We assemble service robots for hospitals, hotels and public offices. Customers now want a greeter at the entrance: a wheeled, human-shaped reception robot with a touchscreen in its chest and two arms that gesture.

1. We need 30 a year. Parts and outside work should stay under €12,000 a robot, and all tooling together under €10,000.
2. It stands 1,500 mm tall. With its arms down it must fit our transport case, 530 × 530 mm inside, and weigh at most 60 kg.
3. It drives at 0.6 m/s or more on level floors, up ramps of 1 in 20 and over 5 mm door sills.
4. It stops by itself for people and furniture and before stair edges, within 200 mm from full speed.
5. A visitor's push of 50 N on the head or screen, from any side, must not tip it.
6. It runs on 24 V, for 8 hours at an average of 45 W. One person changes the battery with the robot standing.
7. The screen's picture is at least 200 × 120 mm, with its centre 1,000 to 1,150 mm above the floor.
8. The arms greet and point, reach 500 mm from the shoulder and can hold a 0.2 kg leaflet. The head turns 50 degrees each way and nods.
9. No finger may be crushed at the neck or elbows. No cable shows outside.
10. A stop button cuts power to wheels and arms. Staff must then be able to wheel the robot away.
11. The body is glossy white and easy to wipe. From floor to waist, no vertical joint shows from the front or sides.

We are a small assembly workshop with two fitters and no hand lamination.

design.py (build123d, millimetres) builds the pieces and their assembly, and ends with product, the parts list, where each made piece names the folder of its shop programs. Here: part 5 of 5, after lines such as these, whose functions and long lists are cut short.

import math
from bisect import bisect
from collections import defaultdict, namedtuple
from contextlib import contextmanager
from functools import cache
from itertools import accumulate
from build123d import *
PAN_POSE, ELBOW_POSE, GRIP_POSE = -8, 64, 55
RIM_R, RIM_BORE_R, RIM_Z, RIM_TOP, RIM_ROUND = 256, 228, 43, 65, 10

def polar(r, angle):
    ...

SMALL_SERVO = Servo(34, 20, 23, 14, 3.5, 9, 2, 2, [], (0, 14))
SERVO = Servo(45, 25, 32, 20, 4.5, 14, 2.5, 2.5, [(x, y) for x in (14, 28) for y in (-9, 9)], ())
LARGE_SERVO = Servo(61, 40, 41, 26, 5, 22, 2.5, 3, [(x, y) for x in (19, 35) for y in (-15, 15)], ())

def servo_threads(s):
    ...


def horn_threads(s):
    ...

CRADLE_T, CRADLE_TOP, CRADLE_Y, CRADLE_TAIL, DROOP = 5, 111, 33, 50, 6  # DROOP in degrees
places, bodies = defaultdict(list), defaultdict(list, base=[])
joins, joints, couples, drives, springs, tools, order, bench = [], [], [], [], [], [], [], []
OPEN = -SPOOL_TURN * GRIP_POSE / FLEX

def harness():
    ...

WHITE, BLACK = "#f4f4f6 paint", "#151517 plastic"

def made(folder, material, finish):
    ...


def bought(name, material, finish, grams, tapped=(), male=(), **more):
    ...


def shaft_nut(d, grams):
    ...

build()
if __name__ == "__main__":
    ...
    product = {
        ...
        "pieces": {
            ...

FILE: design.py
            "Main switch": bought("latching main switch 22 mm, 24 V 32 A", "stainless steel", "stainless steel", 40, male=[(22, (0, 0, 0), (0, 0, -14))]),
            "Release switch": bought("latching push switch 22 mm, two make contacts, 24 V 3 A", "stainless steel", "stainless steel", 30, male=[(22, (0, 0, 0), (0, 0, -14))]),
            "Panel nut M22": bought("panel nut M22 x 1", "brass", "chrome", 7, [(22, (0, 0, 0), (0, 0, 4))]),
            "Charge socket": bought("flush charge socket M16, 3 poles, 7 A", "zinc", "chrome", 12, male=[(16, (0, 0, 0), (0, 0, -14))]),
            "Panel nut M16": bought("panel nut M16 x 1", "brass", "chrome", 3, [(16, (0, 0, 0), (0, 0, 3))]),
            "Skirt pad": bought("self-adhesive foam pad 25 x 12 x 6", "foam", "black rubber", 0.3),
            "Rim": made("rim", "ABS", BLACK),
            "Screw M4x30": {"bought": "ISO4762 M4x30"},
            "Safety edge": bought("self-adhesive safety edge 12 x 7, 1580 long, 10 N, with 8k2 end resistor", "rubber EPDM", "black rubber", 95),
            "Skirt": made("skirt", "aluminium 3003-H14", WHITE),
            "Waist": made("waist", "PA12", BLACK),
            "Waist window": made("waist_window", "acrylic", BLACK),
            "Depth camera": bought("time-of-flight depth camera, 940 nm, 100 x 60 degrees, 0.1 to 3 m, USB, 5 V 1.5 W", "ABS", BLACK, 22),
            "Chest floor": made("chest_floor", "aluminium 5052-H32", "aluminium"),
            "Screw M6x10": {"bought": "ISO4762 M6x10"},
            "Tapping screw 2.9x9.5": {"bought": "TAPPING 2.9x9.5"},
            "Floor grommet": bought("quick-fit grommet for a 25 mm hole in 3 mm sheet, bore 19", "rubber EPDM", "black rubber", 2.9),
            "Cable tie": bought("cable tie 3.6 x 100", "PA6", "black plastic", 0.4),
            "Door": made("door", "mild steel S235", WHITE),
            "Button screw M4x6": {"bought": "ISO7380 M4x6"},
            "Side plate": made("side_plate", "aluminium 5052-H32", "aluminium"),
            "Shoulder housing": made("shoulder_housing", "aluminium 6061-T6", "aluminium"),
            "Bearing 6804 outer ring": {"bought": "BEARING 6804"},
            "Bearing 6804 inner ring": {"bought": "BEARING 6804"},
            "Shoulder spacer": made("shoulder_spacer", "aluminium 6061-T6", "aluminium"),
            "Shoulder inner spacer": made("shoulder_inner_spacer", "aluminium 6061-T6", "aluminium"),
            "Button screw M4x10": {"bought": "ISO7380 M4x10"},
            "Shoulder ring": made("shoulder_ring", "PA12", BLACK),
            "Button screw M3x10": {"bought": "ISO7380 M3x10"},
            "Shoulder spindle": made("shoulder_spindle", "steel C45", "steel"),
            "Dowel": {"bought": "ISO2338 5x12"},
            "Key 6x6x20": bought("parallel key DIN 6885 A 6 x 6 x 20", "steel", "steel", 5.3),
            "Large pulley": bought("timing pulley HTD 5M, 32 teeth, 15 wide, bore 20 with keyway 6 x 2.8", "aluminium", "aluminium", 85),
            "Shaft nut M20": shaft_nut(20, 19),
            "Drive block": made("drive_block", "aluminium 6061-T6", "aluminium"),
            "Bearing 6901 outer ring": {"bought": "BEARING 6901"},
            "Bearing 6901 inner ring": {"bought": "BEARING 6901"},
            "Drive spacer": made("drive_spacer", "aluminium 6061-T6", "aluminium"),
            "Drive inner spacer": made("drive_inner_spacer", "aluminium 6061-T6", "aluminium"),
            "Shoulder servo": bought("bus servo 12 V, 6 N m stall, 200:1, 12-bit encoder", "aluminium", "black paint", 127, servo_threads(LARGE_SERVO)),
            "Shoulder servo horn": bought("bus servo 12 V, 6 N m stall, 200:1, 12-bit encoder", "aluminium", "aluminium", 8, horn_threads(LARGE_SERVO)),
            "Drive spindle": made("drive_spindle", "steel C45", "steel"),
            "Washer M3": {"bought": "ISO7089 M3"},
            "Screw M3x45": {"bought": "ISO4762 M3x45"},
            "Small pulley": bought("timing pulley HTD 5M, 16 teeth, 15 wide, keyed bore 12", "aluminium", "aluminium", 19),
            "Shaft nut M12": shaft_nut(12, 7),
            "Button screw M3x8": {"bought": "ISO7380 M3x8"},
            "Belt": bought("timing belt HTD 5M, 15 wide, endless, 300 long", "rubber", "black rubber", 15, flexible=True),
            "Computer": bought("fanless computer 12 V 12 W, four cores, two HDMI, seven USB, line out, 3.3 V serial port", "aluminium", "black paint", 340),
            "Amplifier": bought("stereo amplifier 12 V, 2 x 5 W", "aluminium", "black paint", 90),
            "Neck bridge": made("neck_bridge", "aluminium 5052-H32", "aluminium"),
            "Neck housing": made("neck_housing", "aluminium 6061-T6", "aluminium"),
            "Bearing 6805 outer ring": {"bought": "BEARING 6805"},
            "Bearing 6805 inner ring": {"bought": "BEARING 6805"},
            "Neck spacer": made("neck_spacer", "aluminium 6061-T6", "aluminium"),
            "Neck inner spacer": made("neck_inner_spacer", "aluminium 6061-T6", "aluminium"),
            "Neck servo": bought("bus servo 12 V, 2.9 N m stall, 345:1, 12-bit encoder", "aluminium", "black paint", 66, servo_threads(SERVO)),
            "Neck servo horn": bought("bus servo 12 V, 2.9 N m stall, 345:1, 12-bit encoder", "aluminium", "aluminium", 4, horn_threads(SERVO)),
            "Countersunk screw M2.5x8": {"bought": "ISO10642 M2.5x8"},
            "Neck collar": made("neck_collar", "PA12", BLACK),
            "Neck gaiter": made("neck_gaiter", "rubber EPDM", BLACK),
            "Neck spindle": made("neck_spindle", "aluminium 7075-T6", "aluminium"),
            "Key 3x3x10": bought("parallel key DIN 6885 A 3 x 3 x 10", "steel", "steel", 0.7),
            "Neck gear": made("neck_gear", "aluminium 6061-T6", "aluminium"),
            "Shaft nut M25": shaft_nut(25, 25),
            "Screw M3x8": {"bought": "ISO4762 M3x8"},
            "Neck pinion": made("neck_pinion", "steel C45", "blackened steel"),
            "Countersunk screw M2.5x12": {"bought": "ISO10642 M2.5x12"},
            "Chest front": made("chest_front", "ABS", WHITE),
            "Bezel": made("bezel", "PA12", BLACK),
            "Touchscreen": bought("open-frame touchscreen 11 inch, HDMI and USB, 12 V 6 W", "glass", "#35aef5 plastic", 680),
            "Screen pad": bought("self-adhesive foam pad 50 x 12 x 3", "foam", "black rubber", 0.3),
            "Screen carrier": made("screen_carrier", "aluminium 5052-H32", "aluminium"),
            "Bus board": made("bus_board", "FR4", "green plastic"),
            "Distributor": bought("12 V distribution block, 10 A, five fused outputs", "PA6", BLACK, 35),
            "Back carrier": made("back_carrier", "aluminium 5052-H32", "aluminium"),
            "Speaker": bought("speaker 52 mm, 4 ohm 5 W", "steel", "black paint", 85),
            "Fan": bought("fan 50 x 10, 12 V 1 W", "PBT", BLACK, 18),
            "Screw M3x14": {"bought": "ISO4762 M3x14"},
            "Stop button": bought("emergency stop button 22 mm, 40 mm head, twist release, 2 NC", "PA6", "red plastic", 56, male=[(22, (0, 0, 0), (0, 0, -14))]),
            "Chest back": made("chest_back", "ABS", WHITE),
            "Button screw M4x8": {"bought": "ISO7380 M4x8"},
            "Shoulder frame": made("shoulder_frame", "PA12", "grey plastic"),
            "Screw sleeve M4": bought("steel spacer sleeve 4.3 x 7 x 6", "steel", "zinc steel", 1.1),
            "Large washer M4": bought("large washer ISO 7093 M4", "steel", "zinc steel", 0.8),
            "Screw sleeve M3": bought("steel spacer sleeve 3.2 x 4.5 x 3", "steel", "zinc steel", 0.2),
            "Button screw M4x12": {"bought": "ISO7380 M4x12"},
            "Roll housing": made("roll_housing", "aluminium 6061-T6", "aluminium"),
            "Bearing 6803 outer ring": {"bought": "BEARING 6803"},
            "Bearing 6803 inner ring": {"bought": "BEARING 6803"},
            "Roll spacer": made("roll_spacer", "aluminium 6061-T6", "aluminium"),
            "Roll inner spacer": made("roll_inner_spacer", "aluminium 6061-T6", "aluminium"),
            "Bearing 686 outer ring": {"bought": "BEARING 686"},
            "Bearing 686 inner ring": {"bought": "BEARING 686"},
            "Roll gear": made("roll_gear", "aluminium 7075-T6", "aluminium"),
            "Shaft nut M15": shaft_nut(15, 10),
            "Roll spindle": made("roll_spindle", "aluminium 7075-T6", "aluminium"),
            "Elbow horn cheek": made("elbow_horn_cheek", "aluminium 5052-H32", "aluminium"),
            "Elbow bearing cheek": made("elbow_bearing_cheek", "aluminium 5052-H32", "aluminium"),
            "Forearm spine": made("forearm_spine", "aluminium 5052-H32", "aluminium"),
            "Small servo": bought("bus servo 12 V, 1 N m stall, 288:1, 12-bit encoder", "PA6-GF30", "black plastic", 21, servo_threads(SMALL_SERVO)),
            "Small servo horn": bought("bus servo 12 V, 1 N m stall, 288:1, 12-bit encoder", "aluminium", "aluminium", 2, horn_threads(SMALL_SERVO)),
            "Wrist pinion": made("wrist_pinion", "steel C45", "blackened steel"),
            "Countersunk screw M2x16": {"bought": "ISO10642 M2x16"},
            "Screw M2x8": {"bought": "ISO4762 M2x8"},
            "Spool": made("spool", "PA12", "grey plastic"),
            "Screw M2x14": {"bought": "ISO4762 M2x14"},
            "Arm servo": bought("bus servo 12 V, 5.9 N m stall, 345:1, 12-bit encoder", "aluminium", "black paint", 74, servo_threads(SERVO)),
            "Arm servo horn": bought("bus servo 12 V, 5.9 N m stall, 345:1, 12-bit encoder", "aluminium", "aluminium", 4, horn_threads(SERVO)),
            "Forearm back": made("forearm_back", "PA12", WHITE),
            "Forearm front": made("forearm_front", "PA12", WHITE),
            "Tapping screw 2.9x13": {"bought": "TAPPING 2.9x13"},
            "Idler sleeve": made("idler_sleeve", "aluminium 6061-T6", "aluminium"),
            "Cuff": made("cuff", "PA12", BLACK),
            "Right palm": made("right_palm", "PA12", BLACK),
            "Long link": made("long_link", "PA12", BLACK),
            "Middle link": made("middle_link", "PA12", BLACK),
            "Finger pin": {"bought": "ISO2338 2x16"},
            "Fingertip": made("fingertip", "PA12", BLACK),
            "Short link": made("short_link", "PA12", BLACK),
            "Knuckle pin": bought("dowel pin 2 m6 x 75, ground", "stainless steel", "steel", 1.9),
            "Thumb tip": made("thumb_tip", "PA12", BLACK),
            "Countersunk screw M2.5x6": {"bought": "ISO10642 M2.5x6"},
            "Bearing 624 outer ring": {"bought": "BEARING 624"},
            "Bearing 624 inner ring": {"bought": "BEARING 624"},
            "Screw M4x20": {"bought": "ISO4762 M4x20"},
            "Elbow disc": made("elbow_disc", "PA12", BLACK),
            "Button screw M3x6": {"bought": "ISO7380 M3x6"},
            "Upper arm sleeve": made("upper_arm_sleeve", "rubber EPDM", "#f4f4f6 plastic"),
            "Upper arm shell A": made("upper_arm_shell_a", "PA12", "white plastic"),
            "Upper arm shell B": made("upper_arm_shell_b", "PA12", "white plastic"),
            "Roll servo plate": made("roll_servo_plate", "aluminium 5052-H32", "aluminium"),
            "Roll pinion": made("roll_pinion", "steel C45", "blackened steel"),
            "Countersunk screw M2.5x16": {"bought": "ISO10642 M2.5x16"},
            "Shoulder cover A": made("shoulder_cover_a", "PA12", WHITE),
            "Shoulder cover B": made("shoulder_cover_b", "PA12", WHITE),
            "Shoulder cap": made("shoulder_cap", "PA12", BLACK),
            "Left palm": made("left_palm", "PA12", BLACK),
            "Neck yoke": made("neck_yoke", "aluminium 5052-H32", "aluminium"),
            "Head bracket": made("head_bracket", "aluminium 5052-H32", "aluminium"),
            "Head front": made("head_front", "PA12", WHITE),
            "Face plate": made("face_plate", "PA12", WHITE),
            "Face window": made("face_window", "acrylic", "#0b0d10 plastic"),
            "Face display": bought("7 inch HDMI display with driver board, 12 V 2.5 W", "glass", BLACK, 230),
            "Camera": bought("USB camera bar, 2 megapixels, 5 V", "FR4", BLACK, 4),
            "Bar pad": bought("self-adhesive foam pad 25 x 6 x 3", "foam", "black rubber", 0.1),
            "Microphone": bought("USB microphone bar, 5 V", "FR4", BLACK, 4),
            "Ear light ring": made("ear_light_ring", "resin", "#bfe9f2 plastic"),
            "Ear disc": made("ear_disc", "PA12", WHITE),
            "Ear board": made("ear_board", "FR4", "green plastic"),
            "Head back": made("head_back", "PA12", WHITE),
        },
        "bodies": dict(bodies),
        "joins": joins,
        "joints": joints,
        "couples": couples,
        "drives": drives,
        "tools": tools,
        "stops": [{"joint": "suspension", "at": 0, "between": ["Spring seat-1", "Buffer-1"]}, {"joint": "suspension", "at": DROOP, "between": ["Cradle-1", "Base plate-1"]}],
        "springs": springs,
        "rolls": {"along": [0, -1, 0], "wheels": [["right wheel", "Drive wheel-1"], ["left wheel", "Drive wheel-2"], *([f"{name} castor wheel {k}", f"Castor wheel-{first + k}"] for name, first in (("front", 0), ("rear", 2)) for k in (1, 2))]},
        # Rails. 24 V: battery (30 A protection board, thermistor), 30 A fuse, 32 A main switch. A 5 A fuse behind it feeds the logic and sensor converters and the relays' coils.
        # 24 V drives, 27 A at most: behind two 30 A relays in series. Each coil runs through its own contact of the stop button and its own output of the chassis controller; the charger's plug drops the first.
        # The controller's three analogue inputs read the button and the voltage behind each relay, divided by 7.8 and clamped at 5.1 V. After a stop it waits for a reset on the screen, finds both rails dead,
        # closes the first relay and finds the drives still dead, so that a welded contact shows; then a small third relay charges them through 10 ohm, and the second closes at nine tenths of the battery's voltage.
        # 12 V servos: servo converter on 24 V drives, limited to 20 A, up the column to the bus board, whose 10 A plugs each have a fuse: 5 A for a 4.1 A servo, 3 A for the pan servo or for a hand's two.
        # 12 V logic: logic converter, 8 A, up the column to the distributor, and from there to computer, touchscreen, face display, amplifier and fan.
        # 5 V: sensor converter, 5 A, to the chassis controller, whose seven ports feed and read four lidars, two chains of three cliff sensors and the safety edge; it halts the wheels on any of them.
        # The computer reads both depth cameras, leaves the arms out and remembers what has passed from view; the controller halts the wheels when its all-clear is 0.1 s late.
        # The controller bars reversing and limits the robot to 0.65 m/s, from which it stands in 172 mm. Within 0.5 m of anything it keeps to 0.1 m/s, from which it stands within the safety edge's 4 mm only if the wheels brake within 0.015 s of the touch.
        # Wheel motors and their encoders: motor driver, 2 x 8 A, one 6 mm cable each; CAN to the chassis controller, USB from there to the computer.
        # The wheels' spring brakes, 0.3 A and 6 N m each at the wheel, have a lead each to the power board, where diodes join two feeds. The motor driver's ends whenever 24 V drives is off.
        # The other comes from the battery, ahead of the main switch, through a 1 A fuse and the release switch on the drum, whose second contact drops the first relay: the robot can then be wheeled by hand.
        # The controller shuts down with a twentieth of the charge left, which holds the brakes open for an hour. The servos have no brakes: without power their gears' drag lets the arms sink.
        # Twelve servos, each with its own driver and encoder: three-core bus leads of 0.75 mm2 from the bus board; only the wrist is chained, behind the grip.
        # The computer's ports: HDMI to both screens; USB to touch, camera, both depth cameras, microphone, ear lights and chassis controller; line out to the amplifier, which drives the speakers; serial to the bus board.
        "cables": harness(),
        "order": order,
        "show": [
            {"move": {"roll": 300, "head pan": -PAN_POSE}, "seconds": 1.5},
            {"move": {"right shoulder": 65, "right elbow": 30, "right wrist": -70, "right grip": OPEN, "head tilt": -10, "head pan": -20}, "seconds": 1.6},
            {"move": {"right roll": 25}, "seconds": 0.6},
            {"move": {"right shoulder": 0, "right elbow": 0, "right wrist": 0, "right roll": 0, "right grip": 0, "left shoulder": 15, "left roll": 60, "left elbow": 12, "left wrist": 50, "left grip": OPEN, "head pan": 50, "head tilt": 0}, "seconds": 1.8},
            {"move": {"head tilt": 12}, "seconds": 0.5},
            {"move": {"left shoulder": 0, "left roll": 0, "left elbow": 0, "left wrist": 0, "left grip": 0, "head pan": 0, "head tilt": 0}, "seconds": 1.4},
        ],
        "spec": {
            "grams": 58000,
            "size": [2 * RIM_R, None, 1500], "volts": 24, "watts": 45, "run_hours": 8,
            "loads": [{"on": "Touchscreen-1", "newtons": 50, "way": [0, 1, 0]}, *({"on": "Head front-1", "newtons": 50, "way": [*polar(1, angle), 0]} for angle in (90, 45))],  # a visitor's push, from ahead and over a diagonal
        },
    }
